# Hotel delivery robot

**Who needs it and why**
- Hotels want small orders (towels, meals, parcels) brought from reception to the room door at any hour, without a porter.
- The product is an indoor wheeled robot with one locked cargo compartment. The guest opens it at the robot itself, standing.
- We are a specialist maker and sell through dealers, whose technicians install and repair on site with hand tools. They must be able to change the battery and the drive wheels there.

**Work**
- Payload 15 kg. A package 300 mm deep, 200 mm wide and 220 mm high goes in upright.
- At least 1 m/s on carpet and hard floors, with ramps of 5 %.
- Crosses 15 mm sills and 30 mm lift gaps, fully loaded.
- 8 hours on one charge.

**Limits**
- At most 550 x 450 mm on the floor, 1,100 mm high and 60 kg empty.
- Turns on the spot within a 700 mm circle.
- 24 V system, for our existing dock: two level sprung bars, 130 and 152 mm above the floor, giving 6 A at up to 29.7 V.

**Safety**
- Stops within 0.6 m from full speed.
- Emergency stop to ISO 13850, which works even if the computer has failed.
- Never drives down a stair, in any direction.
- If the supply fails on the move, it slows by itself; staff can then push it away.
- A powered closure presses a hand with 60 N at most. Locked, it resists 200 N.

**Business**
- 3,000 a year.
- Middle price: cost counts, but it stands in hotel lobbies and must look smooth and wipe clean.
- We have final assembly, an electronics bench, a machine shop and a welding bay. Regular suppliers do castings, mouldings, sheet metal, extrusions, machined parts, looms, circuit boards, upholstery and coating.

# The design

**What the corridor asks of the wheels**

I plan for 50 kg empty and 65 kg loaded, or 638 N. Starting at 0.5 m/s² takes 33 N, a 5 % ramp 32 N and carpet, at 3 %, 19 N: 84 N in all. Two 6.5 inch hub motors rated at 5 N m give 2 × 5 / 0.0825 = 121 N, and 291 N at their 12 N m peak. At 139 rpm they run 1.2 m/s.

Geared motors would be cheaper, but one of 120 mm would reach inward from the wheel to about 20 mm from the middle. That is where the battery should lie. A hub motor keeps its drive inside the wheel.

**Six wheels that stay on the floor**

Turning on the spot calls for two driven wheels in the middle and castors at the corners. On a rigid chassis this fails at the first sill. With the front castors 15 mm up, the drive wheels hang 15 × 168 / 300 = 8.4 mm in the air. Sprung drive wheels would reach down, but a tall tower sways on springs, and their load doesn't follow the payload.

So each drive wheel shares a rocker with the front castor on its side. The body stands on the two rocker pivots and the rear castors, without springs. By estimate the tyres then bear 42 % of the weight at any load. The pivot lies 66 mm ahead of the axle and 136 mm high, so driving presses the tyres down and eases the castors over the sill. Rubber stops end the swing at −11 and +6 degrees.

The rocker is a channel of 5 mm steel, cut by laser and bent, with plastic bushes on a 16 mm shaft. Even with half the loaded weight on one side, midway between wheel and castor and so 56 mm outside its post, the shaft sees 319 × 56 / 402 = 44 MPa, and its stainless steel yields at about 190. The axle sits in a fork that is open downward, so a wheel drops out from below.

**A heavy base**

The battery, 2.9 kg, lies in a trough of the 4 mm steel chassis pan, between 38 and 98 mm above the floor. It slides out rearward through a lid, off a floating plug, while the robot stands. The motor driver lies ahead of it; two boards sit above. Posts carry a second 4 mm plate, the deck. Folded plates, posts and screws need no welding fixture and stay true, which a welded frame of this size would have to be straightened for.

**Seeing all round under a tower**

One lidar on the head would see all round, but over suitcases and children. I put two low down, front and rear, in 26 mm slots between base and body. The tower therefore stands on four 20 mm posts, placed behind each lidar's view. A depth camera and a sonar look ahead. Four drop sensors look down at the corners, 78 mm ahead of a trailing castor's contact. In reverse and in turns the speed must be held to 0.3 m/s, from which a stop at 1.5 m/s² takes 0.3² / 3 = 30 mm. While the castors swing round, the lead is 42 mm and the limit must be 0.1 m/s.

Above the slots, four extruded aluminium uprights, 20 x 20 x 600 mm, join the bay floor to a sheet steel roof for the door drive and the computer. The moulded bay liner sits between them on a folded steel bearer, with a polypropylene tray that lifts out for washing.

**A door that needs no room**

A hinged door would sweep about 280 mm into the guest's legs. A drawer would carry 15 kg out ahead of the front castors. So the door slides up 280 mm behind the front shell.

Its rails stand about 330 mm apart and its carriages are only 40 mm long, so lifting one edge could rack it. A cross shaft lifts both edges by toothed belts on 30-tooth pulleys: 60 mm a turn, 100 mm/s at 100 rpm. The rated 0.35 N m gives 0.35 / 0.00955 = 37 N, against a door of about 10 N. The current limit of 0.34 A holds the motor to 1.2 × 0.34 = 0.41 N m, or 43 N before friction; with the door's weight that is 53 N on a hand once the door has stopped.

A spring throws a 5.5 mm bolt over a toe of the left hanger. A hand forcing the door up with 200 N bends the bolt by 200 × 11 / 16.3 = 135 MPa.

**Stopping, with and without supply**

Every commanded stop is ramped at 1.5 m/s². The stop button's two contacts each drop one of two relays in series, and a wire tells the driver to brake on its own logic supply. The computer has no part in it.

With no supply at all, a relay at rest lays a 0.68 ohm resistor across the driver. It takes 8 A at 1 m/s, which is 44 W or 44 N. Loaded and from 1.2 m/s, the robot rolls about 65 × 1.2 / 44 = 1.8 m. Holding the release button opens that loop, and a dead robot rolls free.

**A skin for 3,000 a year**

That number pays for injection moulds. The body covers are ABS, with 3 mm walls and 1.5 mm ribs that leave little sink. The skirts round battery and power board are flame-rated PC-ABS. The side shell is symmetric, so one mould serves both sides. Mouldings scatter in length against a metal frame, so waist and side shells have long holes. Steel bars taped inside the side shells stiffen them against a leaning hand: by estimate 50 N move an edge 1.6 mm, and the door hangers pass 3 mm away. About 94 N would close that gap, so thicker bars are needed if people lean harder.

Sheet parts are cut by laser, bent and tapped: no press tools, and changes stay cheap. Round posts and shafts are turned from bar. Motors, castors, rails, belts, sensors, battery, driver, computer and the 10.1 inch touch screen are bought.

**Leads that let covers come off**

One trunk runs from the base up behind the bay and through the roof. Motor leads leave through the axles in an arch that gives with the rockers. Leads to skirts and cap have spring coils, so they are unplugged while the cover stands off.

**Order of building and repair**

The base is built upward: pan, rockers, boards, deck, then wheels from below. Its own leads are plugged while it is open; the skirts, with theirs, close it. Bay floor with uprights, waist, rails, liner, roof and door drive follow. Then come side shells, door, front and rear shells, cap and, last, the battery.

**Check against the brief**

- Size: met, 474 x 405 x 976 mm over contacts, screw heads and stop button, of 550 x 450 x 1,100.
- Turning circle: met, at most 565 mm. The bumper and skids called for below may add (700 − 565) / 2 = 67 mm to its radius.
- Mass: 50 kg is an estimate; to be weighed.
- Package: met. The flat of the tray's floor is about 330 x 230 mm, with 252 mm clear between tray rim and lintel.
- Payload of 15 kg: to be tested.
- Opening while standing: the touch screen lies about 960 mm up; to be tried with guests.
- Speed and ramp: met, 1.2 m/s for the 1 m/s asked, and 84 N of 121 N.
- Sill: an estimated 220 N of the 291 N, with 340 N on the tyres. It needs a friction of 0.65, so wet tiles may defeat it; to be tested.
- Lift gap: crossed squarely, a 75 mm castor sinks only 3 mm. But the drop sensors see the gap too, and must tell it from a stair within their short lead; to be tested. The gap leaves 78 − 30 = 48 mm for a stop, and 12 while the castors swing. From 0.4 and 0.2 m/s, the limits still noted in the model, a stop would take 53 and 13, so they must come down to 0.3 and 0.1 m/s (30 and 3 mm).
- Running time: 518 Wh / 47 W = 11 h on the estimated mean load; to be tested. The brakes that a supply failure calls for draw current while they are held off, and 8 hours leave them 518 / 8 − 47, or under 18 W on average.
- Dock and 24 V: met, contacts at 130 and 152 mm; two diodes take the dock's 29.7 V down to the pack's 29.4, and its BMS ends the charge.
- Stop: 1.2² / 3 = 0.48 m of the 0.6 m, by the ramp on a level, dry floor; with reaction time and downhill, to be tested.
- Emergency stop: independent of the computer; conformity to be tested. Shorted motors don't hold the robot still on a ramp, so the brakes must act here too.
- Stairs: in reverse and in turns the drop sensors' leads suffice on paper at these limits. At full speed ahead only the depth camera can see a stair in time; to be tested. If camera or computer fails on the move, the control board must slow the robot to 0.3 m/s. Without supply it rolls those 1.8 m blind, so the brakes called for below must also be sized to stop it short of a stair.
- Supply failure: missed on a ramp; on the level, to be tested. The resistor gives no force at standstill, so on a ramp the robot creeps, loaded at up to 32 / 44 = 0.7 m/s. Spring-applied brakes with a hand release must hold the drive wheels with more than 32 × 0.0825 = 2.6 N m in all. Room for them, in the hubs or beside them, is still to be found.
- Closing force: 53 N of 60 N once the door stands still, on nominal values. Whether the other 7 N cover the scatter of current limit and motor is to be worked out; the first blow, with the motor's momentum, to be tested.
- Forced door: at 135 MPa the bolt holds if it is at least of S235, which yields at 235; its steel is to be specified. Its mountings, and the right edge that only belts and shaft hold, are to be tested.
- Battery and wheels on site: met; both come out with hand tools. For a wheel the robot is raised, and the front skirt comes off to unplug its lead.
- Look and cleaning: smooth shells, though black screw heads show at the side seams; to be judged on a sample.
- Price: not costed.

Two weaknesses are my own trade-offs. The short base turns easily, but a push from behind of about 40 N at 930 mm lifts the rear castors, and it won't bear 100 N there. Fixed skids, just above sill height, must catch it at least 100 × 930 / 490 = 190 mm ahead of its tilted centre of mass; the base may have to grow for them. From the front and the sides it won't bear 100 N either: rear castors and tyres stand at most 168 and 163 mm from the middle, short of those 190, so skids are needed there too. And there is no bumper: contact is avoided by the sensors alone. The base needs a soft switching bumper in the stop button's circuit; its depth is to be worked out, within the 550 − 474 = 76 mm that the size limit leaves in length, and 450 − 405 = 45 mm in width, for it and for any growth of the base. At the rear, the charge contacts must still reach the dock's bars. A stop from 1.2 m/s takes 480 mm, so the bumper shortens the push but doesn't prevent the blow, which is to be tested.

Brakes, skids and bumper are not in the model that follows, and all three hold up its release.

design.py (build123d, millimetres) builds the pieces and their assembly, and ends with product, the parts list, where each made piece names the folder of its shop programs. Its other words: bodies: what moves as one, the first standing still; joins: how the copies of a body hold; joints: a tree, each at 0 in the pose drawn; after: joints that move first; stops: copies that meet at the end of a range; couples: gears, screws, belts and cables; rolls: how it runs on the floor; cables: drawn only; order: each copy with the way it comes from, and how far; show: about six seconds of the product at work; along: threaded on before the wire is fixed; in_place: wound, tied or threaded where it sits; carries: the load of its use; yearly: how many are made in a year; spec: the ratings, loads, sizes and flows of such a product; drives: what moves each axis; tools: tool points with their payload. Part 1 of 4:

FILE: design.py
"""Hotel delivery robot: a white tower with one cargo bay, on a differential-drive base.

The front is -x, the robot's left is -y, and the origin is on the floor between the drive wheels.
"""

import math
from functools import cache

from build123d import *


SIDES, FAR = (-1, 1), 500  # FAR lies beyond every piece
UP, DOWN, FRONT, REAR, ACROSS = (0, 0, 1), (0, 0, -1), (-1, 0, 0), (1, 0, 0), (0, 1, 0)
ON = (Align.CENTER, Align.CENTER, Align.MIN)
UNDER = (Align.CENTER, Align.CENTER, Align.MAX)
CLEAR = {3: 3.4, 4: 4.5, 5: 5.5, 6: 6.6, 8: 9, 10: 11}  # clearance holes by thread
CORE = {3: 2.5, 4: 3.3, 5: 4.2, 6: 5, 8: 6.8}  # tap drills
CHAMFER, EDGE_BREAK = 0.5, 0.4  # on turned ends, and on cut edges that a hand meets
PILOT = {2.9: 2.4, 4.2: 3.5}  # cored holes for thread-forming screws
LONG_HOLE = (6, CLEAR[4])  # for M4 screws that lie far apart in a moulding, whose shrinkage scatters


def pair(x, y):
    """A point and its twin on the other side of the robot."""
    return [(x, side * y) for side in SIDES]


def four(x, y):
    return pair(-x, y) + pair(x, y)


def grid(centre, dx, dy):
    return [(centre[0] + x, centre[1] + y) for x, y in four(dx / 2, dy / 2)]


# Plan of the body: four crowned sides and four round corners. Other outlines are offsets of it.
LENGTH, WIDTH, CORNER_R = 462, 394, 62
SIDE_R, END_R = 3000, 2000
BODY_PLAN = (0, WIDTH, SIDE_R)  # x of the widest place, width there, radius of the sides
SKIRT_PLAN = (84, 395.2, 6000)  # through the same corners, but with 0.8 degrees of draft at the seam
WALL, RIB_T, ROOT_R, SEAM, DRAFT = 3, 1.5, 0.75, 0.3, 0.5
BLEND_R = WALL / 2  # inside corners between two walls
BASE_OUT = 4  # the base stands out of the body
LIP_IN = -8  # inner edge of the skirt's shoulder
LEDGE_IN = -27  # inner edge of the waist's ledge
DOOR_IN = -9  # the door lies behind the front shell
SEAM_X = 162  # upright seams of the shells

# Heights of the skin
HEM_Z, SHOULDER_Z, SLOT_Z, WAIST_Z = 26, 208, 219, 245
FLARE_Z, SILL_Z, LINTEL_Z, CAP_Z, RIM_Z = 274, 290, 558, 913, 940
FRONT_SLOT_X, REAR_SLOT_X = 143, 40  # the lidar slots end this far from the axle

# Top cap and screen
TILT, RIDGE_X = 9.5, -20
FACET_IN, FACET_Z = -58, 978
CROWN = (105, 967)  # a point of the arc behind the ridge
GLASS, GLASS_T = (164, 256), 1.6
BOND_W, BOND_T = 6, 0.6  # foam tape under the glass's edge
ACTIVE, MODULE = (136, 217), (148, 232, 6)
SCREEN_S, MIC_S = 122, 22  # up the slope from the front edge
SLOPE = Plane((-LENGTH / 2, 0, RIM_Z + 1), x_dir=Vector(1, 0, 0).rotate(Axis.Y, -TILT), z_dir=Vector(UP).rotate(Axis.Y, -TILT))
SCREEN = SLOPE.shift_origin(SLOPE.from_local_coords((SCREEN_S, 0)))
MIC = SLOPE.from_local_coords((MIC_S, 0))
MIC_D, MIC_H, MIC_SEAT_Z = 9.7, 4.5, MIC.Z - 4
CAP_PEGS, CAP_PEG_Z, CAP_HOOK, CAP_SLIDE = four(125, 185.5), 903, (22, 1.8), 12  # the cap slides aft on to these pegs
CAP_SCREW_Z, CAP_WELL_X, CAP_TAB, CAP_TAB_Z = 902, 220, (16, 2.2), 894  # and two screws from the rear keep it there
U_NUT, U_NUT_T, U_NUT_BARREL = (10, 14), 0.6, 4

# Skirts
LIGHT_Z, LIGHT_H, LIGHT_Y, LIGHT_X, LEDGE_T = 180, 16, 76, 171, 1.5
LENS_PLAY, GATE_FLAT = 0.2, 0.5  # a flat on the lens's inner tip leaves room for the gate's scar
EYE_Z, DISH_D, DISH_DEEP, EYE_D, EYE_T = 161, 54, 7, 38, 2
SONAR_Z, SONAR_SLOT, SONAR_X, SONAR_PITCH = 200, (50, 9), -222, 68
DASHES, DASH, DASH_PITCH = (73, 220), (11, 5), 22  # across the side seams: a short slot between two black screw heads
DASH_SEAT_Y, DASH_SEAT_D = WIDTH / 2 + BASE_OUT - 0.5, 8.4
INLET, INLET_AT = (26, 10), (-158, 60)  # oblong opening low on the left front corner
CAMERA_X, CAMERA_PITCH, CAMERA_BACK = -216, 66, 17
LIGHT_BOARD, LIGHT_BOARD_AT, LIGHT_PITCH, LIGHT_DROP = (80, 36), (210, 120), 50, 20
UPPER_TABS, LOWER_TABS, TAB_W, TAB_T = pair(-205, 80), pair(-208, 92), 20, 2.5
CONTACT_ZS, CONTACT, CONTACT_T = (130, 152), (60, 14), 1.5  # charge contacts
CONTACT_SEAT_X, CONTACT_FACE_X, CONTACT_PITCH = 222, LENGTH / 2 + BASE_OUT + 1, 84

# Shells, their fixings and the service recess
SHELL_SCREW_ZS, SHELL_LUG, PEG_X, PEG_ZS, PEG_D = (312, 780, 820), (24, 2), 152, (585, 865), 6
STIFFENER, STIFFENER_X, STIFFENER_Z, TAPE = (20, 6, 490), 122, 302, (19, 1.1)  # bars that bridge the door hangers' way, from lug to lug
SIDE_RIB_ZS, SIDE_RIB_Y = range(410, 711, 60), 183  # level ribs between the bars, and their crest
FINGER_Y, HOOK_X, HOOK, HOOK_DROP, GUIDE_X, GUIDE = 189.2, 141, (2.2, 24), 14, 152, (7, 2)
REAR_FINGER_ZS = (350, 510, 670, 825)
SHELL_TAB_X, SHELL_TAB_W, SHELL_TAB_DEEP = 70, 30, 6
FRONT_SCREW_Y, FRONT_SCREW_Z = 90, 895
REAR_BAR_ZS, REAR_BAR_X, REAR_SCREW_Y = (346, 660), 205, 90
STOP_BACK, BUTTON_BACK, SPEAKER_BACK = 47, 30, 18  # from their seats to their terminals
RECESS, RECESS_Z, RECESS_X, BUTTON_Y = (160, 70), 800, 200, 55  # the stop button's head stands 8 out of the shell, for a palm
SPEAKER_Y, SPEAKER_Z, SPEAKER_X, SPEAKER_PITCH = 60, 720, 217, 32
VENT_ZS = (315, 884)
WELL_D, WELL_FLOOR = 9, 2
WAIST_SCREWS = four(191, 166) + pair(0, 180)
TRIM_SCREWS = pair(-60, 150) + pair(20, 150)
LIDAR_NOTCH, KEY_HOLE_D = 48, 6

# Chassis
PLATE_T = 4
TROUGH_Z, TROUGH_Y, PAN_X, PAN_IN = 34, 61, 222, -4
WING_XS, STRIP_Y, WING_R = (-177, 96), 87, 5  # between these the wings are cut back to a strip, for the rockers
WING_Z, DECK_Z, FLOOR_Z = 96, 197, WAIST_Z  # undersides
TROUGH_TOP, WING_TOP, DECK_TOP, FLOOR_TOP = (z + PLATE_T for z in (TROUGH_Z, WING_Z, DECK_Z, FLOOR_Z))
POSTS, POST_D, POST_THREAD = pair(120, 165) + four(195, 106), 12, 6
GAP_POSTS, GAP_POST_D, GAP_POST_THREAD = pair(-110, 140) + pair(70, 100), 20, 8
CASTORS, CASTOR_D, CASTOR_W, CASTOR_TRAIL, CASTOR_STEM = four(150, 125), 75, 46, 18, 10  # each sweeps a radius of 59
TRUNK_WAY, ROOF_WAY, WAY_D = (85, 0), (165, 118), 36  # cable ways
STAY_W, STAY_Y, STAY_SCREWS = 36, 197.7, four(10, 172)  # stays and the deck's ears back the skirts' seams
BATTERY, BATTERY_R, BATTERY_PLAY = (240, 116, 60), 4, 1  # the case is never larger than this
LID_X, LID_T, LID_TOP, LID_PLAY = LENGTH / 2, 2, WING_TOP + PLATE_T + 1.5, 0.5
PAD, PAD_T = (100, 16, 8), 5.5
BATTERY_X, BATTERY_Z = LID_X - PAD_T - BATTERY[0], TROUGH_TOP + BATTERY[2] / 2  # middle of its front face
COVER_Y, COVER_TOP, COVER_SCREWS = 79, WING_TOP + PLATE_T, pair(115, 72) + pair(189, 72)
LID_SCREWS = grid((0, BATTERY_Z + 2), 138, 30)
PLUG_NOSE, PLUG_PITCH, PLUG_BACK, PLUG_LEAD_IN = (36, 14, 20), 60, (40, 20, 18), 2
PLUG_Y, KEY_AT, KEY_GROOVE = 12, (209, -35), (10, 5)  # the plug lies off the middle, and a screw's head in the trough keys the pack
PLUG_FLOAT, PLUG_FLANGE, SLEEVE_D, SLEEVE_L, PLUG_WASHER = 2, 5.7, 6, 6, (16, 1.2)  # the plug floats this far each way on two sleeves
POLES, POLE_D, POLE_L = pair(0, 10), 5, 28  # the plug's power pins, from its flange
GRIP_STRIPS, GRIP_STRIP = pair(105, 35), (100, 12, 3)
LEAD_D, LEAD_OFF, CLIP_T = 6, 9, 1.5  # small cable clips: bore, loop from the screw, tab
WHEEL_CLIPS, ROOF_CLIPS, DECK_CLIPS = pair(-95, 71), pair(-52, 152), four(148, 109) + pair(-135, 39)
RESISTOR_AT, RESISTOR, RESISTOR_FOOT = (-100, 0), (65, 26, 24), (47.5, 47.5, 3.5)  # the brake resistor hangs under the deck, its heat sink
RESISTOR_SCREWS, RESISTOR_END = grid(RESISTOR_AT, 35, 37), (44, 12)
LIDARS, LIDAR_PITCH, LIDAR_PLUG = [(-178, 0), (178, 0)], 43, (32, 7)
LIDAR_SCREWS = [p for c in LIDARS for p in grid(c, LIDAR_PITCH, LIDAR_PITCH)]
# Drop sensors look down at the corners, between the castors' sweep and the hem, 6 clear of each. They lie 78 ahead of a trailing castor's
# contact, and a stop from 0.4 m/s, the limit in reverse and in turns, takes 53. While the castors swing round it is 42, and the limit 0.2 m/s.
# Ahead, the depth camera sees the floor from 0.3 to 2 m, and a stop from 1.2 m/s takes 0.5 m.
DROP_SENSORS, DROP_TURN, DROP_BODY, DROP_PITCH, DROP_FLANGE, DROP_BACK = four(210, 151), 25, (20, 12), 30, 2, 5
DROP_PLACES = [Location((x, y), math.copysign(DROP_TURN, x * y) - math.copysign(90, x)) for x, y in DROP_SENSORS]  # y points outward
DROP_SCREWS = [tuple((place * Location((s * DROP_PITCH / 2, 0))).position)[:2] for place in DROP_PLACES for s in SIDES]
DRIVER_AT, DRIVER = (-128, 0), (150, 97, 31)
DRIVER_SOCKET_Y, DRIVER_SOCKET_PITCH = -36, 32
DRIVER_SCREWS = grid(DRIVER_AT, DRIVER[0] - 10, 70)

# Drive wheels and suspension. On each side a rocker joins drive wheel and front castor, and the body stands on the two pivots and
# the rear castors. So the tyres bear 42 % of the weight at any load, and no spring lets the tower sway. The pivot lies high and ahead of the
# axle: driving presses the tyres down and eases the castors over a sill, and braking eases the tyres, which slide before the rear castors lift.
WHEEL_D, WHEEL_W, TRACK, RIM_D = 165, 45, 326, 130
AXLE_Z, AXLE_D, AXLE_FLATS, AXLE_L, AXLE_PLAY = WHEEL_D / 2, 16, 13, 24, 0.2
HUB_Z, COLLAR_D, COLLAR_T = 26, 28, 3  # middle of the wheel along its axle, and the collar that seats on the rocker
HUB_Y = TRACK / 2 - HUB_Z
ROCKER_T, ROCKER_IN, ROCKER_OUT, ROCKER_RANGE = 5, 89, HUB_Y - COLLAR_T, (-11, 6)  # a 20 mm sill under the wheel, or under the castor
ROCKER_XS, NOSE, CHEEK_X, CHEEK_ZS, DROPOUT = (-169, -40), (46, 143), -118, (126, 150), (44, 18)
TAB_WASHER, TAB_WASHER_T, TAB_UP, TAB_HOLE = 30, 2, 18, 6
PIVOT_X, PIVOT_Z, PIVOT_D, PIVOT_FIT, PIVOT_PLAY = -66, 136, 16, 0.04, 0.2
BUSH_D, BUSH_FLANGE, CIRCLIP_T, GROOVE_D, GROOVE_W = 18, (24, 1), 1, 15.2, 1.1
GROOVE_Y = ROCKER_OUT + BUSH_FLANGE[1] + PIVOT_PLAY
PIVOT_END = GROOVE_Y + 2.8
PIVOT_POST, PIVOT_SET = (30, 20), 6  # flat bar, and its set screw
PIVOT_POSTS = pair(PIVOT_X, ROCKER_IN - BUSH_FLANGE[1] - PIVOT_PLAY - PIVOT_POST[1] / 2)
BUFFER_D, BUMP_H, STUD_D, STUD_L, HORN_R, HORN_XS = 20, 20, 6, 12, 10, (0, -129)
BUMP_STOPS = [p for x in HORN_XS for p in pair(x, ROCKER_OUT - ROCKER_T / 2)]

# Upper frame and bay
BAR, UPRIGHT_X, UPRIGHT_Y, UPRIGHT_L = 20, 135, 156, 600
UPRIGHTS = four(UPRIGHT_X, UPRIGHT_Y)
OUTER_Y = UPRIGHT_Y + BAR / 2
ROOF_Z, ROOF_T, ROOF_FRONT_X = FLOOR_TOP + UPRIGHT_L, 3, -203
ROOF_TOP = ROOF_Z + ROOF_T
BAY_W, BAY_H, BAY_R, BAY_DRAFT = 286, 400, 18, 1
BAY_MOUTH_X, BAY_EAR_X, BAY_BACK_X = -209, -UPRIGHT_X - BAR / 2, 138
BAY_Z = SILL_Z + SEAM + BAY_H / 2
EAR_Y, EAR_ZS, GUARD_Y, GUARD_BACK_X = OUTER_Y - 1, (333, BAY_Z + BAY_H / 2 - 3), OUTER_Y + 8, BAY_EAR_X - 2  # the side shells' low lugs pass under the ears
BAY_SCREW_ZS, BAY_CAMERA_SEAT, SPRUE_D, SPRUE_L = (342, 670), 9, 4, 9
BEARER_X, BEARER_Y, BEARER_T = 125, 70, 2
BEARER_SCREWS = pair(-100, 45) + pair(40, 45)
TRAY, TRAY_H, TRAY_T, TRAY_X = (340, 240), 14, 2, -38
TRAY_LIP, TRAY_LIP_X, TRAY_LIP_H = (2.2, 140), -210.8, 9  # on the sill; the tray is lifted over it
BAY_TOP = BAY_Z + BAY_H / 2 - (TRAY_X - BAY_EAR_X) * math.tan(math.radians(BAY_DRAFT))  # over the tray's middle
REAR_BAR_T, CLIP_Y, CLIP_D = 4, 101, 20
TRUNK_X, TRUNK_Y = REAR_BAR_X - REAR_BAR_T - CLIP_D / 2 - CLIP_T, ROOF_WAY[1]

# Door and its drive
SEAL_W, SEAL_FREE, SEAL_T = 8, 3, 2.1
DOOR_TOP, DOOR_EDGE_X, DOOR_TRAVEL = 570, -166, 280
CARRIAGE_Z, CARRIAGE_L, CARRIAGE_H, CARRIAGE_HOLES = 420, 40, 10, (15, 16)
RAIL_L, RAIL_PITCH, RAIL_SEAT, RAIL_STOP_D, RAIL_STOP_H = 360, 20, 3, 5.5, 3  # the stop is a screw's head on a spacer
RAIL_STOP_Z = CARRIAGE_Z + CARRIAGE_L / 2 + DOOR_TRAVEL + RAIL_STOP_D / 2
RAIL_Z = RAIL_STOP_Z + RAIL_PITCH / 2 - RAIL_L / 2
RAIL_SCREW_ZS = [RAIL_STOP_Z - RAIL_PITCH * k for k in range(17, 0, -4)]
HANGER_T, HANGER_H, HANGER_Y, HANGER_X = 3, 120, OUTER_Y + CARRIAGE_H, -177
DOOR_SCREW_Y, DOOR_SCREW_DZ, DOOR_SLOT, TOE_H, TOE_RAMP = UPRIGHT_Y, 52, 3, 14, (10, 12)
DOOR_SCREW_ZS, ACCESS_D = (CARRIAGE_Z - DOOR_SCREW_DZ, CARRIAGE_Z + DOOR_SCREW_DZ), 9  # a driver reaches them through the uprights
SHORT_THREAD, WASHER_T = 3, 0.5  # carriages and gearbox are tapped only this deep; washers keep the screws off the floor
SHAFT_X, SHAFT_Z, SHAFT_D, JOURNAL_D, JOURNAL_Y = -104, 876, 10, 8, 143
TEETH, BELT_PITCH, BELT_W, BELT_Y, IDLER_Z = 30, 2, 6, 161.5, 324
PITCH_R = TEETH * BELT_PITCH / (2 * math.pi)
BELT_IN, BELT_OUT = PITCH_R - 0.25, PITCH_R + 0.38
PULLEY_L, PULLEY_MID, SET_SCREW_Z, FLAT_DEEP = 16, 11.5, 3.5, 0.5
CLAMP_X, CLAMP_PITCH = SHAFT_X - BELT_OUT, 15
MOTOR_X, MOTOR_Y, MOTOR_BELT_Y, MOTOR_OFF, MOTOR_RING = SHAFT_X + 70, 10, 28, 7, 31
MOTOR_L = 68
MOTOR_SCREWS = [(MOTOR_RING / 2 * math.sin(a), MOTOR_OFF + MOTOR_RING / 2 * math.cos(a)) for a in map(math.radians, (0, 120, 240))]
BRACKET_T, BRACKET_FOOT, FOOT_PITCH = 3, 20, 22  # the foot's screws, from the wall and apart
SHAFT_BRACKET_Y = JOURNAL_Y + 1
BRACKET_SCREWS = [(SHAFT_X + dx, y) for _, y in pair(0, SHAFT_BRACKET_Y - BRACKET_FOOT) for dx in (-FOOT_PITCH / 2, FOOT_PITCH / 2)]
MOTOR_FOOT_SCREWS = [(MOTOR_X + s * FOOT_PITCH / 2, MOTOR_Y + BRACKET_T + BRACKET_FOOT) for s in SIDES]
IDLER_SCREW_ZS, SWITCH_ZS, IDLER_W, NUT_PLATE_T = (303, 328), (351, 753), 9, 5
LATCH_X, LATCH_PITCH, LATCH_STROKE, BOLT_D, LATCH_PLAY = SHAFT_X + 22, 15, 10, 5.5, 1.5
LATCH_Z = CARRIAGE_Z - HANGER_H / 2 + TOE_H + BOLT_D / 2 + LATCH_PLAY

# Electronics. Boards: middle, size, and the places of their sockets.
BOARD_T, BOARD_R, SPACER_H, BOARD_EDGE = 1.6, 3, 7, 5
POWER_AT, POWER, FUSE_AT = (152, 0), (120, 150), (-15, 29)
POWER_SOCKETS = {"battery": (-48, 45), "driver": (-48, -55), "charge": (48, 45), "trunk": (52, 12), "controller": (32, -65),
                 "resistor": (-44, 5), "release": (-49, -8)}
CONTROL_AT, CONTROL = (42, 0), (90, 130)
CONTROL_SOCKETS = {"power": (36, -32), "front lidar": (37, -8), "rear lidar": (37, 8), "computer": (37, 32), "driver": (-37, -32), "battery": (-37, -10),
                   "sonar": (-37, 12), "light 1": (-24, -57), "light 2": (-24, 57), "light 3": (24, 57), "light 4": (24, -57),
                   **{f"drop {n}": place for n, place in enumerate(four(10, 57), 1)}}
DOOR_BOARD_AT, DOOR_BOARD = (-10, 105), (110, 80)
DOOR_SOCKETS = {"trunk": (46, 0), "computer": (30, -32), "motor": (-22, -32), "latch": (-47, -16), "shut": (-47, 0), "open": (-47, 16),
                "stop": (33, 32), "on": (17, 32), "release": (1, 32), "bus": (6, -32)}
LIGHT_SOCKET = (0, -9)
COMPUTER_AT, COMPUTER = (100, -40), (105, 130, 24)
PORT_Z, SIDE_PORT_PITCH, FRONT_PORT_PITCH = 10, 18, 22
COMPUTER_SCREWS = grid(COMPUTER_AT, 80, COMPUTER[1] + 12)
MODEM_AT, MODEM = (-30, -120), (70, 50, 20)
MODEM_SCREWS = [(MODEM_AT[0] + s * (MODEM[0] / 2 + 6), MODEM_AT[1]) for s in SIDES]


def board_holes(size, centre=(0, 0)):
    return grid(centre, size[0] - 2 * BOARD_EDGE, size[1] - 2 * BOARD_EDGE)


POWER_SCREWS, CONTROL_SCREWS = board_holes(POWER, POWER_AT), board_holes(CONTROL, CONTROL_AT)
DOOR_BOARD_SCREWS = board_holes(DOOR_BOARD, DOOR_BOARD_AT)
LIGHT_HOLES = [(s * LIGHT_PITCH / 2, BOARD_EDGE + 1 - LIGHT_BOARD[1] / 2) for s in SIDES]
LIGHT_BOARD_Z = LIGHT_Z - LIGHT_DROP - LIGHT_HOLES[0][1]

# Tapped holes of the plates, by thread; none is larger than its plate is thick
PAN_TAPS = {3: DROP_SCREWS + WHEEL_CLIPS, 4: DRIVER_SCREWS + COVER_SCREWS + four(*LOWER_TABS[0]) + [KEY_AT]}
COVER_TAPS = {3: POWER_SCREWS + CONTROL_SCREWS}
DECK_TAPS = {3: DECK_CLIPS, 4: TRIM_SCREWS + four(*UPPER_TABS[0]) + RESISTOR_SCREWS}
FLOOR_TAPS = {4: WAIST_SCREWS + BEARER_SCREWS}
ROOF_TAPS = {3: DOOR_BOARD_SCREWS + MODEM_SCREWS + BRACKET_SCREWS + MOTOR_FOOT_SCREWS + COMPUTER_SCREWS + ROOF_CLIPS}


# ---------------------------------------------------------------- shapes that many pieces use

def tan(degrees):
    return math.tan(math.radians(degrees))


@cache
def plan_arcs(form):
    """Centre and angle of a plan's eight arcs about its widest place, clockwise from the right side."""
    middle, width, side_r = form
    side, end = Vector(0, width / 2 - side_r), Vector(LENGTH / 2 + middle - END_R, 0)
    a, b, span = side_r - CORNER_R, END_R - CORNER_R, (end - side).length
    along = (end - side) / span
    foot = (a * a - b * b + span * span) / (2 * span)
    corner = side + along * foot + Vector(along.Y, -along.X) * math.sqrt(a * a - foot * foot)
    side_turn, end_turn = math.degrees(math.asin(corner.X / a)), math.degrees(math.asin(corner.Y / b))
    corner_turn = 90 - side_turn - end_turn
    half = [(side, 2 * side_turn), (corner, corner_turn), (end, 2 * end_turn), (Vector(corner.X, -corner.Y), corner_turn)]
    return half + [(-centre, turn) for centre, turn in half]


def round_plan(shape, form):
    """Carries a shape from the middle of the right side round the plan, arc by arc."""
    centre, turn = plan_arcs(form)[0]
    shape = shape.rotate(Axis(centre, UP), turn / 2)
    for centre, turn in plan_arcs(form):
        yield shape, Axis(centre, DOWN), turn
        shape = shape.rotate(Axis(centre, DOWN), turn)


def plan(out, z=0, form=BODY_PLAN):
    """The plan, offset outward by out."""
    arcs = [[Vector(point) for point in (start, start.rotate(axis, turn / 2), start.rotate(axis, turn))]
            for start, axis, turn in round_plan(Vertex(0, form[1] / 2 + out, z), form)]
    return Face(Wire([Edge.make_three_point_arc(*points) for points in arcs[::-1]]))


@cache
def skin(*rows, form=BODY_PLAN):
    """A solid whose outline runs round the plan through rows of (height, offset) or (height, offset, blend radius)."""
    middle, width, _ = form
    outline = Wire.make_polygon([(width / 2 + out, z) for z, out, *_ in rows], close=False)
    for z, out, *blend in rows:
        if blend:
            outline = outline.fillet_2d(blend[0], [outline.vertices().sort_by_distance((width / 2 + out, z))[0]])
    outline = outline.transform_shape(Plane.YZ.reverse_transform)
    faces = [Face.revolve(edge, turn, axis) for wire, axis, turn in round_plan(outline, form) for edge in wire.edges()]
    return Solid(Shell(faces + [plan(row[1], row[0], form) for row in (rows[0], rows[-1])])).fix().translate((middle, 0, 0))


def tower(out, form=BODY_PLAN):
    return skin((0, out), (1000, out), form=form)


def block(x=(-FAR, FAR), y=(-FAR, FAR), z=(-50, 1100)):
    """The room between pairs of limits."""
    x, y, z = sorted(x), sorted(y), sorted(z)
    return Solid.make_box(x[1] - x[0], y[1] - y[0], z[1] - z[0], Plane((x[0], y[0], z[0])))


def rod(start, way, d, length, draft=0.0):
    """A round pin from start along way; with draft it grows on its way."""
    base = Plane(start, z_dir=way)
    return Solid.make_cone(d / 2, d / 2 + length * tan(draft), length, base) if draft else Solid.make_cylinder(d / 2, length, base)


def bosses(tips, way, screw, room, wall):
    """Cored bosses from their tips along way, as far as the solid wall; the holes end at the solid room."""
    return [(rod(tip, way, 1.8 * screw, 70, DRAFT) & wall) - (rod(tip, way, PILOT[screw], 40, -DRAFT) & room) for tip in tips]


def blade(point, way, along, size, before=0):
    """A rib or tab that grows by the draft on its way into a wall. It has its size at point."""
    tip = Plane(point, x_dir=along, z_dir=way).offset(-before)
    return Solid.extrude_taper(Face.make_rect(*(k - 2 * before * tan(DRAFT) for k in size), tip), Vector(way) * (before + 70), -DRAFT)


def ribs(places, heights, deep, out=0, side=False):
    """Upright ribs inside the front wall, or the right one, that lies at this offset of the plan."""
    half, crown, way = (WIDTH / 2, SIDE_R, ACROSS) if side else (LENGTH / 2, END_R, FRONT)
    crests = [Vector(way) * (half + out - WALL - deep - k * k / (2 * crown)) + Vector(REAR if side else ACROSS) * k for k in places]
    return [blade(crest + (0, 0, sum(heights) / 2), way, UP, (heights[1] - heights[0], RIB_T)) & tower(out - WALL / 2) for crest in crests]


def add_rooted(solids, radius=ROOT_R):
    """Adds ribs, bosses or walls to the piece in hand, and blends their roots."""
    add(solids)
    fillet(edges(Select.NEW), radius)


def screw_hole(start, way, length, along=None):
    """Clears an M4 screw from start along way: a round hole, or a long one that lies along along."""
    if along is None:
        return rod(start, way, CLEAR[4], length)
    with BuildPart() as hole:
        with BuildSketch(Plane(start, x_dir=along, z_dir=way)):
            SlotOverall(*LONG_HOLE)
        extrude(amount=length)
    return hole.part


def well(foot, way, length, along=None):
    """A screw well from its foot along way: its body, and its hollow with the screw's hole."""
    floor = Vector(foot) + Vector(way) * WELL_FLOOR
    return rod(foot, way, WELL_D + 4, length, 1), rod(floor, way, WELL_D, length, 1) + screw_hole(foot, way, length, along)


def folded(points, t):
    """Section of a sheet along a middle line, bent at an inside radius of one thickness."""
    with BuildSketch() as section:
        with BuildLine():
            FilletPolyline(*points, radius=1.5 * t)
        trace(line_width=t)
    return section.sketch


def holes(points, d):
    """Upright holes through everything."""
    return [rod((x, y, -50), UP, d, 1100) for x, y in points]


def tapped(taps):
    return [hole for d, points in taps.items() for hole in holes(points, d)]


def turned(*points):
    """A solid of revolution about z through (radius, z)."""
    return Solid.revolve(Face(Wire.make_polygon([(r, 0, z) for r, z in points])), 360, Axis.Z)


def ring(inner, outer, z0, z1):
    return turned((inner / 2, z0), (outer / 2, z0), (outer / 2, z1), (inner / 2, z1))


# ---------------------------------------------------------------- moulded covers, cut from the skin
# Front and rear covers are drawn facing -x; the rear ones are turned round in the assembly.

def base_skin(wall=0.0):
    """The base, or the room that a wall of this thickness leaves in it."""
    shift, past = wall * tan(22.5), bool(wall)
    return skin((HEM_Z - past, BASE_OUT - 6 - wall - shift - past), (HEM_Z + 6 + shift, BASE_OUT - wall, 12 - wall), (WAIST_Z - SEAM + past, BASE_OUT - wall), form=SKIRT_PLAN)


def shoulder_skin(wall=0.0):
    """The rounded shoulder under the lidar slots."""
    top = SLOT_Z - wall * 1.03
    return skin((SHOULDER_Z - bool(wall), BASE_OUT - wall), (top - 3 + wall / 4, BASE_OUT - wall, 9 - wall), (top + 0.25, LIP_IN - 1), form=SKIRT_PLAN)


def base_wall(wall):
    """All that lies behind this depth of the base's upright wall."""
    return tower(BASE_OUT - wall, SKIRT_PLAN)


def light_window(grow=0.0):
    """The slot that a light strip fills, on the right front corner."""
    with BuildPart() as window:
        with BuildSketch(Plane.YZ.offset(-LENGTH / 2 - 10)), Locations((LIGHT_Y + 100, LIGHT_Z)):
            SlotOverall(200 + 2 * grow, LIGHT_H + 2 * grow + 0.4)
        extrude(amount=100, taper=DRAFT)
        with BuildSketch(Plane.XZ), Locations((-LIGHT_X - 100, LIGHT_Z)):
            SlotOverall(200 + 2 * grow, LIGHT_H + 2 * grow + 0.6)
        extrude(amount=WIDTH, both=True, mode=Mode.INTERSECT)
    return window.part


def skirt_tab(x, y, z):
    """A level tab with an open slot, which a screw clamps to a plate."""
    with BuildPart() as tab:
        add(blade((x - 8, y, z + TAB_T / 2), FRONT, ACROSS, (TAB_W, TAB_T), 15))
        with BuildSketch(Plane((x + 5, y, z))):
            SlotCenterToCenter(10, CLEAR[4])
        extrude(amount=2 * TAB_T, both=True, mode=Mode.SUBTRACT)
        add(base_skin(WALL / 2), mode=Mode.INTERSECT)
    return tab.part


def dashes():
    with BuildPart() as slots:
        with BuildSketch(Plane.XZ), Locations(*[(0, z) for z in DASHES]):
            SlotOverall(*DASH)
        extrude(amount=WIDTH, both=True)
    return slots.part


def seam_holes():
    """Holes with a flat seat for the screws beside the right seam."""
    feet = [Vector(-DASH_PITCH / 2, DASH_SEAT_Y, z) for z in DASHES]
    return Part() + [rod(foot - (0, 4, 0), ACROSS, CLEAR[4], 5) + rod(foot, ACROSS, DASH_SEAT_D, 50) for foot in feet]


def both_corners(shape):
    return [shape, shape.mirror(Plane.XZ)]


def skirt(slot_x):
    """What both skirts share: wall, shoulder, light windows, seam holes, board bosses and tabs."""
    slot = block(x=(-FAR, -slot_x), z=(SHOULDER_Z, 300))
    with BuildPart() as half:
        add(base_skin())
        add(base_skin(WALL), mode=Mode.SUBTRACT)
        add([block(x=(-SEAM / 2, FAR)), slot], mode=Mode.SUBTRACT)
        add((shoulder_skin() - shoulder_skin(WALL) - base_wall(BASE_OUT - LIP_IN)) & slot)
        add([*both_corners(light_window()), dashes(), *both_corners(seam_holes())], mode=Mode.SUBTRACT)
        add(both_corners((base_wall(WALL) - base_wall(WALL + LEDGE_T)) & (light_window(1.5) - light_window(-2))))
        tips = [(-LIGHT_BOARD_AT[0] - BOARD_T, y + dy, LIGHT_BOARD_Z + dz) for _, y in pair(*LIGHT_BOARD_AT) for dy, dz in LIGHT_HOLES]
        add_rooted(bosses(tips, FRONT, 2.9, base_skin(WALL), base_skin(WALL / 2)))
        add_rooted([skirt_tab(x, y, DECK_TOP) for x, y in UPPER_TABS] + [skirt_tab(x, y, WING_Z - TAB_T) for x, y in LOWER_TABS])
    return half.part


EYE_X = -LENGTH / 2 - BASE_OUT + DISH_DEEP


def dish(wall=0.0):
    """The conical hollow round the front window, or its back at that wall, where the cone is blended into the seat."""
    slant = math.degrees(math.atan((DISH_D - EYE_D) / 2 / DISH_DEEP))
    with BuildPart() as hollow:
        add(rod((EYE_X + EYE_T + wall * 0.7, 0, EYE_Z), FRONT, EYE_D + 0.4 + 1.6 * wall, 6))
        add(rod((EYE_X + wall * 0.5, 0, EYE_Z), FRONT, EYE_D + 0.4 + 1.6 * wall, DISH_DEEP + 3, slant))
        if wall:
            fillet(hollow.edges().filter_by(GeomType.CIRCLE).sort_by(Axis.X)[1], BLEND_R)
    return hollow.part


def make_front_skirt():
    with BuildPart() as part:
        add(skirt(FRONT_SLOT_X))
        add_rooted(dish(WALL) & base_skin(WALL / 2), BLEND_R)
        add([dish(), rod((EYE_X + 10, 0, EYE_Z), FRONT, EYE_D - 8, 20)], mode=Mode.SUBTRACT)
        with BuildSketch(Plane.YZ):
            with Locations((0, SONAR_Z)):
                SlotOverall(*SONAR_SLOT)
            with Locations(INLET_AT):
                SlotOverall(*INLET)
        extrude(amount=-LENGTH, mode=Mode.SUBTRACT)
        tips = [(CAMERA_X, s * CAMERA_PITCH / 2, EYE_Z) for s in SIDES] + [(SONAR_X, s * SONAR_PITCH / 2, SONAR_Z) for s in SIDES]
        add_rooted(bosses(tips, FRONT, 2.9, base_skin(WALL), base_skin(WALL / 2)))
    return part.part


def make_rear_skirt():
    with BuildPart() as part:
        add(skirt(REAR_SLOT_X))
        with BuildSketch(Plane.YZ):  # the battery's hatch, and windows of the charge contacts
            RectangleRounded(2 * (COVER_Y + 2 * LID_PLAY), 2 * (LID_TOP + LID_PLAY), 2.5)
            with Locations(*[(0, z) for z in CONTACT_ZS]):
                RectangleRounded(CONTACT[0] + 1.5, CONTACT[1] + 1.5, 1)
        extrude(amount=-LENGTH, mode=Mode.SUBTRACT)
        tips = [(-CONTACT_SEAT_X, s * CONTACT_PITCH / 2, z) for s in SIDES for z in CONTACT_ZS]
        add_rooted(bosses(tips, FRONT, 2.9, base_skin(WALL), base_skin(WALL / 2)))
    return part.part


def make_light_lens():
    """Opal strip round a corner, bonded to a ledge in its window. Turned over, it fits all four corners."""
    with BuildPart() as lens:
        add(base_wall(0) - base_wall(WALL))
        add(light_window(-LENS_PLAY), mode=Mode.INTERSECT)
        add(block(y=(0, LIGHT_Y + LENS_PLAY + GATE_FLAT)), mode=Mode.SUBTRACT)
    return lens.part


def make_round_window():
    with BuildPart() as window:
        Cylinder(EYE_D / 2, EYE_T, align=ON)
    return window.part


def trim_fence():
    """Middle lines of the walls that close the two lidar slots behind."""
    edge = WIDTH / 2 + LIP_IN
    return [[(2 - FRONT_SLOT_X, -edge), (2 - FRONT_SLOT_X, edge)], [(REAR_SLOT_X, -edge), (135, -45), (135, 45), (REAR_SLOT_X, edge)]]


def make_slot_trim():
    """Black floor and back walls of the lidar slots."""
    wells = [well((x, y, DECK_TOP), UP, SLOT_Z - DECK_TOP) for x, y in TRIM_SCREWS]
    with BuildPart() as trim:
        with BuildSketch(Plane.XY.offset(SLOT_Z)):
            for line in trim_fence():
                add(Face(Wire.make_polygon(line, close=False).offset_2d(1.1)))
        extrude(amount=WAIST_Z - 1 - SLOT_Z, taper=DRAFT)
        add(block(z=(SLOT_Z - WALL, SLOT_Z)))
        add(skin((SLOT_Z - WALL, LIP_IN - 1), (WAIST_Z, LIP_IN - 1.5)), mode=Mode.INTERSECT)
        with BuildSketch():  # a window for the trunk, and notches by which the lidars slide out
            with Locations((-9, 0)):
                RectangleRounded(246, 150, 30)
            with Locations(*[(x + math.copysign(50, x), y) for x, y in LIDARS]):
                SlotCenterToCenter(100, LIDAR_NOTCH)
        extrude(amount=300, mode=Mode.SUBTRACT)
        add(holes(GAP_POSTS, GAP_POST_D + 2), mode=Mode.SUBTRACT)
        add(holes(four(*UPPER_TABS[0]), KEY_HOLE_D), mode=Mode.SUBTRACT)  # a hexagon key reaches the skirts' screws here
        add_rooted([body for body, _ in wells])
        add([hollow for _, hollow in wells], mode=Mode.SUBTRACT)
    return trim.part


def waist_skin(wall=0.0):
    return skin((WAIST_Z - bool(wall), BASE_OUT - wall), (FLARE_Z - wall / 8, BASE_OUT - 0.4 - wall, 30 - wall), (SILL_Z - wall, -0.78 * wall))


def shell_tabs(grow=0.0, sides=SIDES):
    """Tabs under the side shells, or their slots in the waist."""
    band = tower(grow + 0.8 - WALL) - tower(-WALL - 1.5 - grow)
    half = SHELL_TAB_W / 2 + grow
    return [band & block((x - half, x + half), (0, side * FAR), (SILL_Z - SHELL_TAB_DEEP - grow, SILL_Z + 4)) for x in (-SHELL_TAB_X, SHELL_TAB_X) for side in sides]


def waist_wells():
    """Their long holes point to the middle: the band stays centred on the floor, however it has shrunk."""
    return [well((x, y, FLOOR_TOP), UP, SILL_Z - FLOOR_TOP - 1, along=(x, y, 0)) for x, y in WAIST_SCREWS]


def make_waist_band():
    """The flare from body to base; its ledge is the door's sill and carries the shells."""
    with BuildPart() as waist:
        add(waist_skin())
        add(waist_skin(WALL), mode=Mode.SUBTRACT)
        fillet(waist.edges().group_by(Axis.Z)[-2], BLEND_R)  # under the ledge
        add(tower(LEDGE_IN), mode=Mode.SUBTRACT)
        add_rooted([body for body, _ in waist_wells()])
        add(blade((TRAY_LIP_X, 0, SILL_Z + TRAY_LIP_H), DOWN, REAR, TRAY_LIP) & block(z=(SILL_Z - 1, 1000)))  # keeps the tray clear of the door
        add([hollow for _, hollow in waist_wells()] + shell_tabs(0.2), mode=Mode.SUBTRACT)
    return waist.part


def panel(out, x, z, y=(-FAR, FAR)):
    """A piece of the body's wall."""
    return (tower(out) - tower(out - WALL)) & block(x, y, z)


def fingers(heights, size, tip_x):
    """Blades that reach from the corners behind the side shells."""
    found = []
    for z in heights:
        tip = blade((-SEAM_X, FINGER_Y - size[0] / 2, z), FRONT, ACROSS, size, SEAM_X - tip_x)
        root = blade((-SEAM_X, FINGER_Y, z), FRONT, ACROSS, (2 * size[0], size[1]))
        found += both_corners((tip + root) & tower(-WALL / 2))
    return found


def hook_notches():
    """Notches, open below, by which the front shell hangs on the side shells' pegs."""
    with BuildPart() as notches:
        with BuildSketch(Plane.XZ), Locations(*[(-PEG_X, z - HOOK[1] / 2 - 0.1) for z in PEG_ZS]):
            SlotCenterToCenter(HOOK[1], PEG_D + 0.3, rotation=90)
        extrude(amount=WIDTH, both=True)
    return notches.part


def make_front_shell():
    with BuildPart() as shell:
        add(panel(0, (-FAR, -SEAM_X), (LINTEL_Z, CAP_Z)))
        add(fingers(PEG_ZS, HOOK, HOOK_X))
        add(hook_notches(), mode=Mode.SUBTRACT)
        add_rooted(bosses([(ROOF_FRONT_X, s * FRONT_SCREW_Y, FRONT_SCREW_Z) for s in SIDES], FRONT, 4.2, tower(-WALL), tower(-WALL / 2)))
        add_rooted(ribs((-110, -40, 40, 110), (LINTEL_Z + 20, CAP_Z - 15), 3))  # low, so that the door passes
    return shell.part


def lug_holes():
    """Holes through the side shell's rear lugs: round by the sill that it stands on, and long ones above."""
    return Part() + [screw_hole((UPRIGHT_X, UPRIGHT_Y, z), REAR, 100, along=UP if z > SHELL_SCREW_ZS[0] else None) for z in SHELL_SCREW_ZS]


def make_side_shell():
    """Drawn on the right; it is symmetric, so that one mould serves both sides."""
    half, lug_x = SEAM_X - SEAM, UPRIGHT_X + (BAR + SHELL_LUG[1]) / 2
    with BuildPart() as shell:
        add(panel(0, (-half, half), (SILL_Z, CAP_Z), (0, FAR)))
        add(shell_tabs(sides=(1,)))
        # Lugs lie on the uprights' front and rear faces, and are screwed there while the tower's ends are open
        add_rooted([blade((s * lug_x, UPRIGHT_Y + 5, z), ACROSS, UP, SHELL_LUG, 13) & tower(-WALL / 2) for s in SIDES for z in SHELL_SCREW_ZS])
        add([lug_holes(), lug_holes().mirror(Plane.YZ)], mode=Mode.SUBTRACT)
        for tip in [(s * PEG_X, FINGER_Y - 4.5, z) for s in SIDES for z in PEG_ZS] + [(x, y - 2, CAP_PEG_Z) for x, y in CAP_PEGS if y > 0]:
            add((rod(tip, ACROSS, PEG_D, 20, DRAFT) & tower(-WALL / 2)) - (rod(tip, ACROSS, PEG_D / 2, 20, -DRAFT) & tower(-WALL)))
        add_rooted(ribs((-45, 45), (SILL_Z + 12, CAP_Z - 25), 7, side=True))
        guard = GUARD_BACK_X - WALL / 2
        add_rooted(ribs((guard, -guard), (EAR_ZS[0], LINTEL_Z), 7, side=True))  # they face the liner's guards
        across = 2 * STIFFENER_X - STIFFENER[0] - 2  # the stiffeners are laid against the ends of these ribs
        add([blade((0, SIDE_RIB_Y, z), ACROSS, REAR, (across, RIB_T)) & tower(-WALL / 2) for z in SIDE_RIB_ZS])
    return shell.part


def make_shell_stiffener():
    """Flat bar, taped inside each edge of a side shell. 50 N on that edge move it 1.6 mm, where the door's hanger passes 3 to 5 mm away."""
    with BuildPart() as bar:
        Box(*STIFFENER, align=(Align.CENTER, Align.MAX, Align.MIN))
    return bar.part


def recess(wall=0.0):
    """The pocket for the stop, power and release buttons."""
    with BuildPart() as pocket:
        with BuildSketch(Plane.YZ.offset(wall - RECESS_X)), Locations((0, RECESS_Z)):
            RectangleRounded(RECESS[0] + 2 * wall, RECESS[1] + 2 * wall, 18 + wall)
        extrude(amount=-50, taper=-5)
        fillet(pocket.faces().sort_by(Axis.X)[-1].edges(), 3 + wall)
    return pocket.part


REAR_WELLS = [(-x, s * REAR_SCREW_Y, z) for s in SIDES for x, z in [(REAR_BAR_X, z) for z in REAR_BAR_ZS] + [(CAP_WELL_X, CAP_SCREW_Z)]]


def rear_wells():
    return [well(foot, FRONT, 30) for foot in REAR_WELLS]


def speaker_screws():
    return [p for centre in ((-SPEAKER_Y, SPEAKER_Z), (SPEAKER_Y, SPEAKER_Z)) for p in grid(centre, SPEAKER_PITCH, SPEAKER_PITCH)]


def make_rear_shell():
    with BuildPart() as shell:
        add(panel(0, (-FAR, -SEAM_X), (SILL_Z + SEAM, CAP_Z)))
        add(fingers(REAR_FINGER_ZS, GUIDE, GUIDE_X))
        add_rooted([solid & tower(-WALL / 2) for solid in [recess(WALL)] + [body for body, _ in rear_wells()]], BLEND_R)
        add([recess()] + [hollow for _, hollow in rear_wells()], mode=Mode.SUBTRACT)
        with BuildSketch(Plane.YZ):  # button holes, vents and speaker grilles
            with Locations((0, RECESS_Z)):
                Circle(22.3 / 2)
                with GridLocations(2 * BUTTON_Y, 0, 2, 1):
                    Circle(19.2 / 2)
            with Locations(*[(0, z) for z in VENT_ZS]), GridLocations(9, 0, 15, 1):
                SlotOverall(26, 4, rotation=90)
            with Locations((-SPEAKER_Y, SPEAKER_Z), (SPEAKER_Y, SPEAKER_Z)), GridLocations(7, 0, 4, 1):
                SlotOverall(24, 3, rotation=90)
        extrude(amount=-LENGTH, mode=Mode.SUBTRACT)
        add_rooted(bosses([(-SPEAKER_X, y, z) for y, z in speaker_screws()], FRONT, 2.9, tower(-WALL), tower(-WALL / 2)))
        add_rooted(ribs((-120, 120), (SILL_Z + 12, CAP_Z - 15), 7))
    return shell.part


def door_screws():
    return [(HANGER_X, s * DOOR_SCREW_Y, z) for s in SIDES for z in DOOR_SCREW_ZS]


def make_door():
    inside = DOOR_IN - WALL
    with BuildPart() as door:
        add(panel(DOOR_IN, (-FAR, DOOR_EDGE_X), (SILL_Z + SEAL_T, DOOR_TOP)))
        add_rooted(ribs((-90, -30, 30, 90), (SILL_Z + 10, DOOR_TOP - 8), 5, DOOR_IN))
        web = blade((HANGER_X - 2, DOOR_SCREW_Y, CARRIAGE_Z), FRONT, UP, (2 * DOOR_SCREW_DZ - 6, RIB_T))  # braces the bosses when the door is forced
        add(both_corners(web & tower(inside + WALL / 2)))
        add_rooted(bosses(door_screws(), FRONT, 4.2, tower(inside), tower(inside + WALL / 2)))
    return door.part


@cache
def cap_skin(wall=0.0):
    """A level rim, side facets, the screen's slope and a crown that falls to the rear."""
    front, rear = (-LENGTH / 2 - 10, RIM_Z + 1 - 10 * tan(TILT) - wall), (LENGTH / 2 + 10, RIM_Z - 2 - wall)
    ridge = (RIDGE_X, RIM_Z + 1 + (RIDGE_X + LENGTH / 2) * tan(TILT) - wall)
    with BuildPart() as cap:
        with BuildSketch(Plane.XZ) as side:
            with BuildLine():
                Polyline(ridge, front, (front[0], CAP_Z - 20), (rear[0], CAP_Z - 20), rear)
                ThreePointArc(rear, (CROWN[0], CROWN[1] - wall), ridge)
            make_face()
            fillet(side.vertices().sort_by(Axis.Y)[-1], 100 - wall)
        extrude(amount=WIDTH, both=True)
        add(skin((CAP_Z + SEAM - bool(wall), -wall), (RIM_Z - wall / 2, -0.7 - wall, 5 - wall), (FACET_Z - 1.15 * wall, FACET_IN)), mode=Mode.INTERSECT)
    return cap.part


def screen_outline(size, depth, r=4):
    with BuildSketch(SCREEN.offset(-depth)) as outline:
        RectangleRounded(*size, r)
    return outline.sketch


def cap_notches():
    """Notches, open and flared to the rear, by which the cap's hooks take the side shells' pegs."""
    wide = PEG_D + 0.3
    with BuildPart() as notches:
        with BuildSketch(Plane.XZ), Locations(*[(x, CAP_PEG_Z) for x, y in CAP_PEGS if y > 0]):
            with Locations((4, 0)):
                SlotCenterToCenter(9, wide)
            Polygon((4, -wide / 2), (CAP_SLIDE, -wide / 2 - 2), (CAP_SLIDE, wide / 2 + 2), (4, wide / 2), align=None)
        extrude(amount=WIDTH, both=True)
    return notches.part


def cap_screw_holes():
    return Part() + [rod((CAP_WELL_X - 4, s * REAR_SCREW_Y, CAP_SCREW_Z), REAR, CLEAR[4], 50) for s in SIDES]


def make_top_cap():
    below = cap_skin(WALL / 2) + block(z=(0, CAP_Z))
    tab_x, tab_z = CAP_WELL_X - U_NUT_T - CAP_TAB[1] / 2, CAP_TAB_Z + U_NUT[1]
    with BuildPart() as cap:
        add(cap_skin())
        add(cap_skin(WALL), mode=Mode.SUBTRACT)
        # The ledge lies deeper by the screen's tape, and a pad under it keeps its thickness
        extrude(screen_outline((GLASS[0] + 2 * WALL, GLASS[1] + 2 * WALL), WALL + BOND_T, 4 + WALL), amount=2 * BOND_T, dir=UP)
        pocket = screen_outline((GLASS[0] + 1, GLASS[1] + 1), GLASS_T, 4.5)
        extrude(pocket.translate((0, 0, -BOND_T / SCREEN.z_dir.Z)), amount=5, dir=UP, mode=Mode.SUBTRACT)
        extrude(screen_outline((MODULE[0] + 3, MODULE[1] + 2), 5, 1), amount=10, dir=UP, mode=Mode.SUBTRACT)
        add([blade((x - 3, y, CAP_TAB_Z), UP, REAR, CAP_HOOK) & below for x, y in CAP_PEGS])
        for _, y in pair(0, REAR_SCREW_Y):  # a tab between two ribs takes each screw's nut
            add(blade((tab_x, y, tab_z), UP, ACROSS, CAP_TAB, U_NUT[1]) & below)
            add([blade((tab_x - 6, y + s * (CAP_TAB[0] - RIB_T) / 2, tab_z), UP, REAR, (12, RIB_T), U_NUT[1]) & below for s in SIDES])
        add([cap_notches(), cap_screw_holes()], mode=Mode.SUBTRACT)
        add(rod((MIC.X, 0, MIC_SEAT_Z - 4), UP, MIC_D + 3.4, 20, DRAFT) & cap_skin(WALL / 2))  # socket of the microphone
        add([rod((MIC.X, 0, MIC_SEAT_Z), DOWN, MIC_D + 0.1, 5), *holes([(MIC.X, 0)], 4)], mode=Mode.SUBTRACT)
        for places, along in ((pair(LENGTH / 2 - 6, 70), REAR), (pair(0, WIDTH / 2 - 6), ACROSS)):  # ribs that line the cap up inside the shells
            for rib in [blade((x, y, CAP_Z - 6), UP, along, (14, RIB_T)) for x, y in places]:
                add([rib & cap_skin(WALL / 2) & block(z=(CAP_Z + SEAM, 1000)), rib & skin((CAP_Z - 7, -WALL - 1), (CAP_Z + 2, -WALL - 0.1))])
    return cap.part


def bay_section(x, wall=0.0):
    with BuildSketch(Plane.YZ.offset(x)) as section, Locations((0, BAY_Z)):
        RectangleRounded(BAY_W - 2 * wall, BAY_H - 2 * wall, BAY_R - wall)
    return section.sketch


def bay_box(wall=0.0):
    """The bay behind its ears, or the room inside that wall."""
    with BuildPart() as box:
        extrude(bay_section(BAY_EAR_X, wall), amount=BAY_BACK_X - wall - BAY_EAR_X, taper=BAY_DRAFT)
        fillet(box.faces().sort_by(Axis.X)[-1].edges(), 8 - wall)
    return box.part


def camera_hole():
    """In the ceiling: from there the bay's camera sees the whole tray and the sill."""
    return rod((TRAY_X, 0, BAY_TOP - WALL - 1), UP, 30, 10)

def bay_body():
    """The bay and its mouth, before they are hollowed."""
    with BuildPart() as body:
        add(bay_box())
        extrude(bay_section(BAY_EAR_X, -0.5), amount=BAY_MOUTH_X - BAY_EAR_X, taper=DRAFT)
    return body.part


def bay_ears():
    """A flange round the bay, with a guard stepped forward on each side. It is blended on both faces, and cut back to the two ears."""
    with BuildPart() as ears:
        add([bay_body(), block((BAY_EAR_X - WALL, BAY_EAR_X), (-EAR_Y, EAR_Y))])
        add([block((GUARD_BACK_X - WALL, GUARD_BACK_X), (s * (EAR_Y - 2), s * GUARD_Y)) for s in SIDES])
        roots = [edge for face in ears.faces().filter_by(Plane.YZ) for wire in face.inner_wires() for edge in wire.edges()]
        steps = [ears.edges().sort_by_distance((x, s * y, BAY_Z))[0] for s in SIDES for x, y in ((BAY_EAR_X - WALL, EAR_Y - 2), (GUARD_BACK_X, EAR_Y))]
        fillet(roots + steps, BLEND_R)
        add(block(z=EAR_ZS), mode=Mode.INTERSECT)
    return ears.part


def make_bay_liner():
    """The cargo bay; guards on its ears pass the carriages and keep fingers from the belts."""
    with BuildPart() as liner:
        add([bay_body(), bay_ears()])
        add(bay_box(WALL), mode=Mode.SUBTRACT)
        extrude(bay_section(BAY_EAR_X, WALL), amount=BAY_MOUTH_X - BAY_EAR_X, taper=-BAY_DRAFT, mode=Mode.SUBTRACT)
        add([rod((0, s * UPRIGHT_Y, z), FRONT, CLEAR[4], 200) for s in SIDES for z in BAY_SCREW_ZS], mode=Mode.SUBTRACT)
        add([rod((0, y, z), FRONT, ACCESS_D, 200) for _, y, z in door_screws()] + [camera_hole()], mode=Mode.SUBTRACT)
        add(rod((BAY_BACK_X + SPRUE_L, 0, BAY_Z), FRONT, SPRUE_D, SPRUE_L + 1, 2))  # the sprue is clipped here
        tips = [(TRAY_X, s * CAMERA_PITCH / 2, BAY_TOP + BAY_CAMERA_SEAT) for s in SIDES]
        add_rooted(bosses(tips, DOWN, 2.9, block(z=(BAY_TOP, 1000)), block(z=(BAY_TOP - 1, 1000))))
    return liner.part


def tray_form(wall=0.0, high=TRAY_H):
    with BuildPart() as form:
        with BuildSketch(Plane.XY.offset(wall)):
            RectangleRounded(TRAY[0] - 1.7 * wall, TRAY[1] - 1.7 * wall, 20 - 0.85 * wall)
        extrude(amount=high - wall, taper=-10)
        fillet(form.faces().sort_by(Axis.Z)[0].edges(), 6 - wall)
    return form.part


def make_spill_tray():
    """Fills the bay's floor from its back to the lip on the sill, and lifts out for washing."""
    with BuildPart() as tray:
        add(tray_form())
        add(tray_form(TRAY_T, TRAY_H + 1), mode=Mode.SUBTRACT)
    return tray.part


# ---------------------------------------------------------------- chassis and frame

def make_chassis_pan():
    """A trough for battery and driver between two raised wings, which are cut back for the rockers. The rear castors swing under them.
    A hand that changes a wheel or lifts the robot meets the lower edges of the cut-backs and of the trough's ends, which are drawn sharp here."""
    low, high, reach = TROUGH_Z + PLATE_T / 2, WING_Z + PLATE_T / 2, WIDTH / 2
    with BuildPart() as pan:
        with BuildSketch(Plane.YZ):
            add(folded([(-reach, high), (-TROUGH_Y, high), (-TROUGH_Y, low), (TROUGH_Y, low), (TROUGH_Y, high), (reach, high)], PLATE_T))
        extrude(amount=PAN_X, both=True)
        with BuildSketch():
            add(plan(PAN_IN))
            with Locations(*pair(sum(WING_XS) / 2, STRIP_Y + 100)):
                RectangleRounded(WING_XS[1] - WING_XS[0], 200, WING_R, mode=Mode.SUBTRACT)
            with Locations(*DROP_PLACES), Locations((0, DROP_BODY[1] / 2)):  # notches for the drop sensors
                RectangleRounded(DROP_BODY[0] + 1, 2 * DROP_BODY[1] + 1, 1, mode=Mode.SUBTRACT)
        extrude(amount=WING_TOP + 1, mode=Mode.INTERSECT)
        add(tapped(PAN_TAPS) + holes(POSTS + PIVOT_POSTS, CLEAR[POST_THREAD]) + holes(CASTORS[2:], CLEAR[CASTOR_STEM]), mode=Mode.SUBTRACT)
    return pan.part


def seam_taps(z):
    """Tapped holes on both sides for the screws of a seam."""
    return [rod((s * DASH_PITCH / 2, -WIDTH, z), ACROSS, 4, 2 * WIDTH) for s in SIDES]


def make_deck():
    """An ear on each side takes the upper screws of the skirts' seam."""
    middle, ear, top = DECK_Z + PLATE_T / 2, STAY_Y - PLATE_T / 2, DASHES[1] + 8
    with BuildPart() as deck:
        with BuildSketch(Plane.YZ):
            add(folded([(-ear, top), (-ear, middle), (ear, middle), (ear, top)], PLATE_T))
        extrude(amount=LENGTH / 2, both=True)
        with BuildSketch():
            add(plan(-12))
            Rectangle(STAY_W, 2 * WIDTH)
            with Locations((-LENGTH / 2, 0)):  # room for the sonar
                RectangleRounded(44, SONAR_PITCH + 20, 4, mode=Mode.SUBTRACT)
        extrude(amount=top, mode=Mode.INTERSECT)
        fillet(deck.edges().filter_by(Axis.Y).group_by(Axis.Z)[-1], 4)
        add(tapped(DECK_TAPS) + seam_taps(DASHES[1]) + holes(POSTS + PIVOT_POSTS, CLEAR[POST_THREAD]) + holes(GAP_POSTS, CLEAR[GAP_POST_THREAD]), mode=Mode.SUBTRACT)
        add(holes(LIDAR_SCREWS + STAY_SCREWS, CLEAR[4]) + holes(BUMP_STOPS, CLEAR[STUD_D]) + holes([TRUNK_WAY], WAY_D), mode=Mode.SUBTRACT)
    return deck.part


def make_skirt_stay():
    """Hangs from the deck outside the right wheel, and takes the lower screws of the skirts' seam; 30 N there moves it under 1 mm."""
    foot, leg, screws = DECK_Z - PLATE_T / 2, STAY_Y - PLATE_T / 2, STAY_SCREWS[1::2]
    with BuildPart() as stay:
        with BuildSketch(Plane.YZ):
            add(folded([(screws[0][1] - 9, foot), (leg, foot), (leg, DASHES[0] - 8)], PLATE_T))
        extrude(amount=STAY_W / 2, both=True)
        fillet(stay.edges().filter_by(Axis.Y).group_by(Axis.Z)[0] + stay.edges().filter_by(Axis.Z).group_by(Axis.Y)[0], 4)
        add(holes(screws, 4) + seam_taps(DASHES[0]), mode=Mode.SUBTRACT)
    return stay.part


def make_bay_floor():
    """Carries the body, and is the ceiling of the lidar slots. Fingers reach its lower edge there, which is drawn sharp here."""
    with BuildPart() as floor:
        extrude(plan(0, FLOOR_Z), amount=PLATE_T, dir=UP)
        add(tapped(FLOOR_TAPS) + holes(UPRIGHTS, CLEAR[6]) + holes(GAP_POSTS, CLEAR[GAP_POST_THREAD]) + holes([TRUNK_WAY], WAY_D), mode=Mode.SUBTRACT)
    return floor.part


def make_roof():
    """Shelf for the door drive and the computer; the front shell is screwed to its flange."""
    middle, flange_x = ROOF_Z + ROOF_T / 2, ROOF_FRONT_X + ROOF_T / 2
    with BuildPart() as roof:
        with BuildSketch(Plane.XZ):
            add(folded([(flange_x, FRONT_SCREW_Z + 10), (flange_x, middle), (200, middle)], ROOF_T))
        extrude(amount=OUTER_Y, both=True)
        with BuildSketch():
            with Locations((3, 0)):
                RectangleRounded(386, 2 * OUTER_Y - 1, 30)
            with Locations((ROOF_FRONT_X, 0)):
                Rectangle(40, 2 * FRONT_SCREW_Y + 30)
            with Locations(*pair(SHAFT_X, BELT_Y + 10)):  # the belts pass here
                RectangleRounded(28, 32, 3, mode=Mode.SUBTRACT)
        extrude(amount=1000, mode=Mode.INTERSECT)
        add(tapped(ROOF_TAPS) + holes(UPRIGHTS, CLEAR[6]) + holes([ROOF_WAY], WAY_D), mode=Mode.SUBTRACT)
        add([rod((0, s * FRONT_SCREW_Y, FRONT_SCREW_Z), FRONT, CLEAR[4], 300) for s in SIDES], mode=Mode.SUBTRACT)
    return roof.part


def post_depths(thread):
    """How deep a post is tapped, and how deep drilled."""
    return 2 * thread, 2 * thread + 3


def post(d, length, thread):
    """A round post, tapped at both ends."""
    core, (deep, drilled) = CORE[thread], post_depths(thread)
    with BuildPart() as part:
        Cylinder(d / 2, length, align=ON)
        chamfer(part.edges().filter_by(GeomType.CIRCLE), CHAMFER)
        for start, way in (((0, 0, 0), UP), ((0, 0, length), DOWN)):
            add([rod(start, way, thread, deep), rod(start, way, core, drilled)], mode=Mode.SUBTRACT)
    return part.part


def make_post():
    return post(POST_D, DECK_Z - WING_TOP, POST_THREAD)


def make_gap_post():
    return post(GAP_POST_D, FLOOR_Z - DECK_TOP, GAP_POST_THREAD)
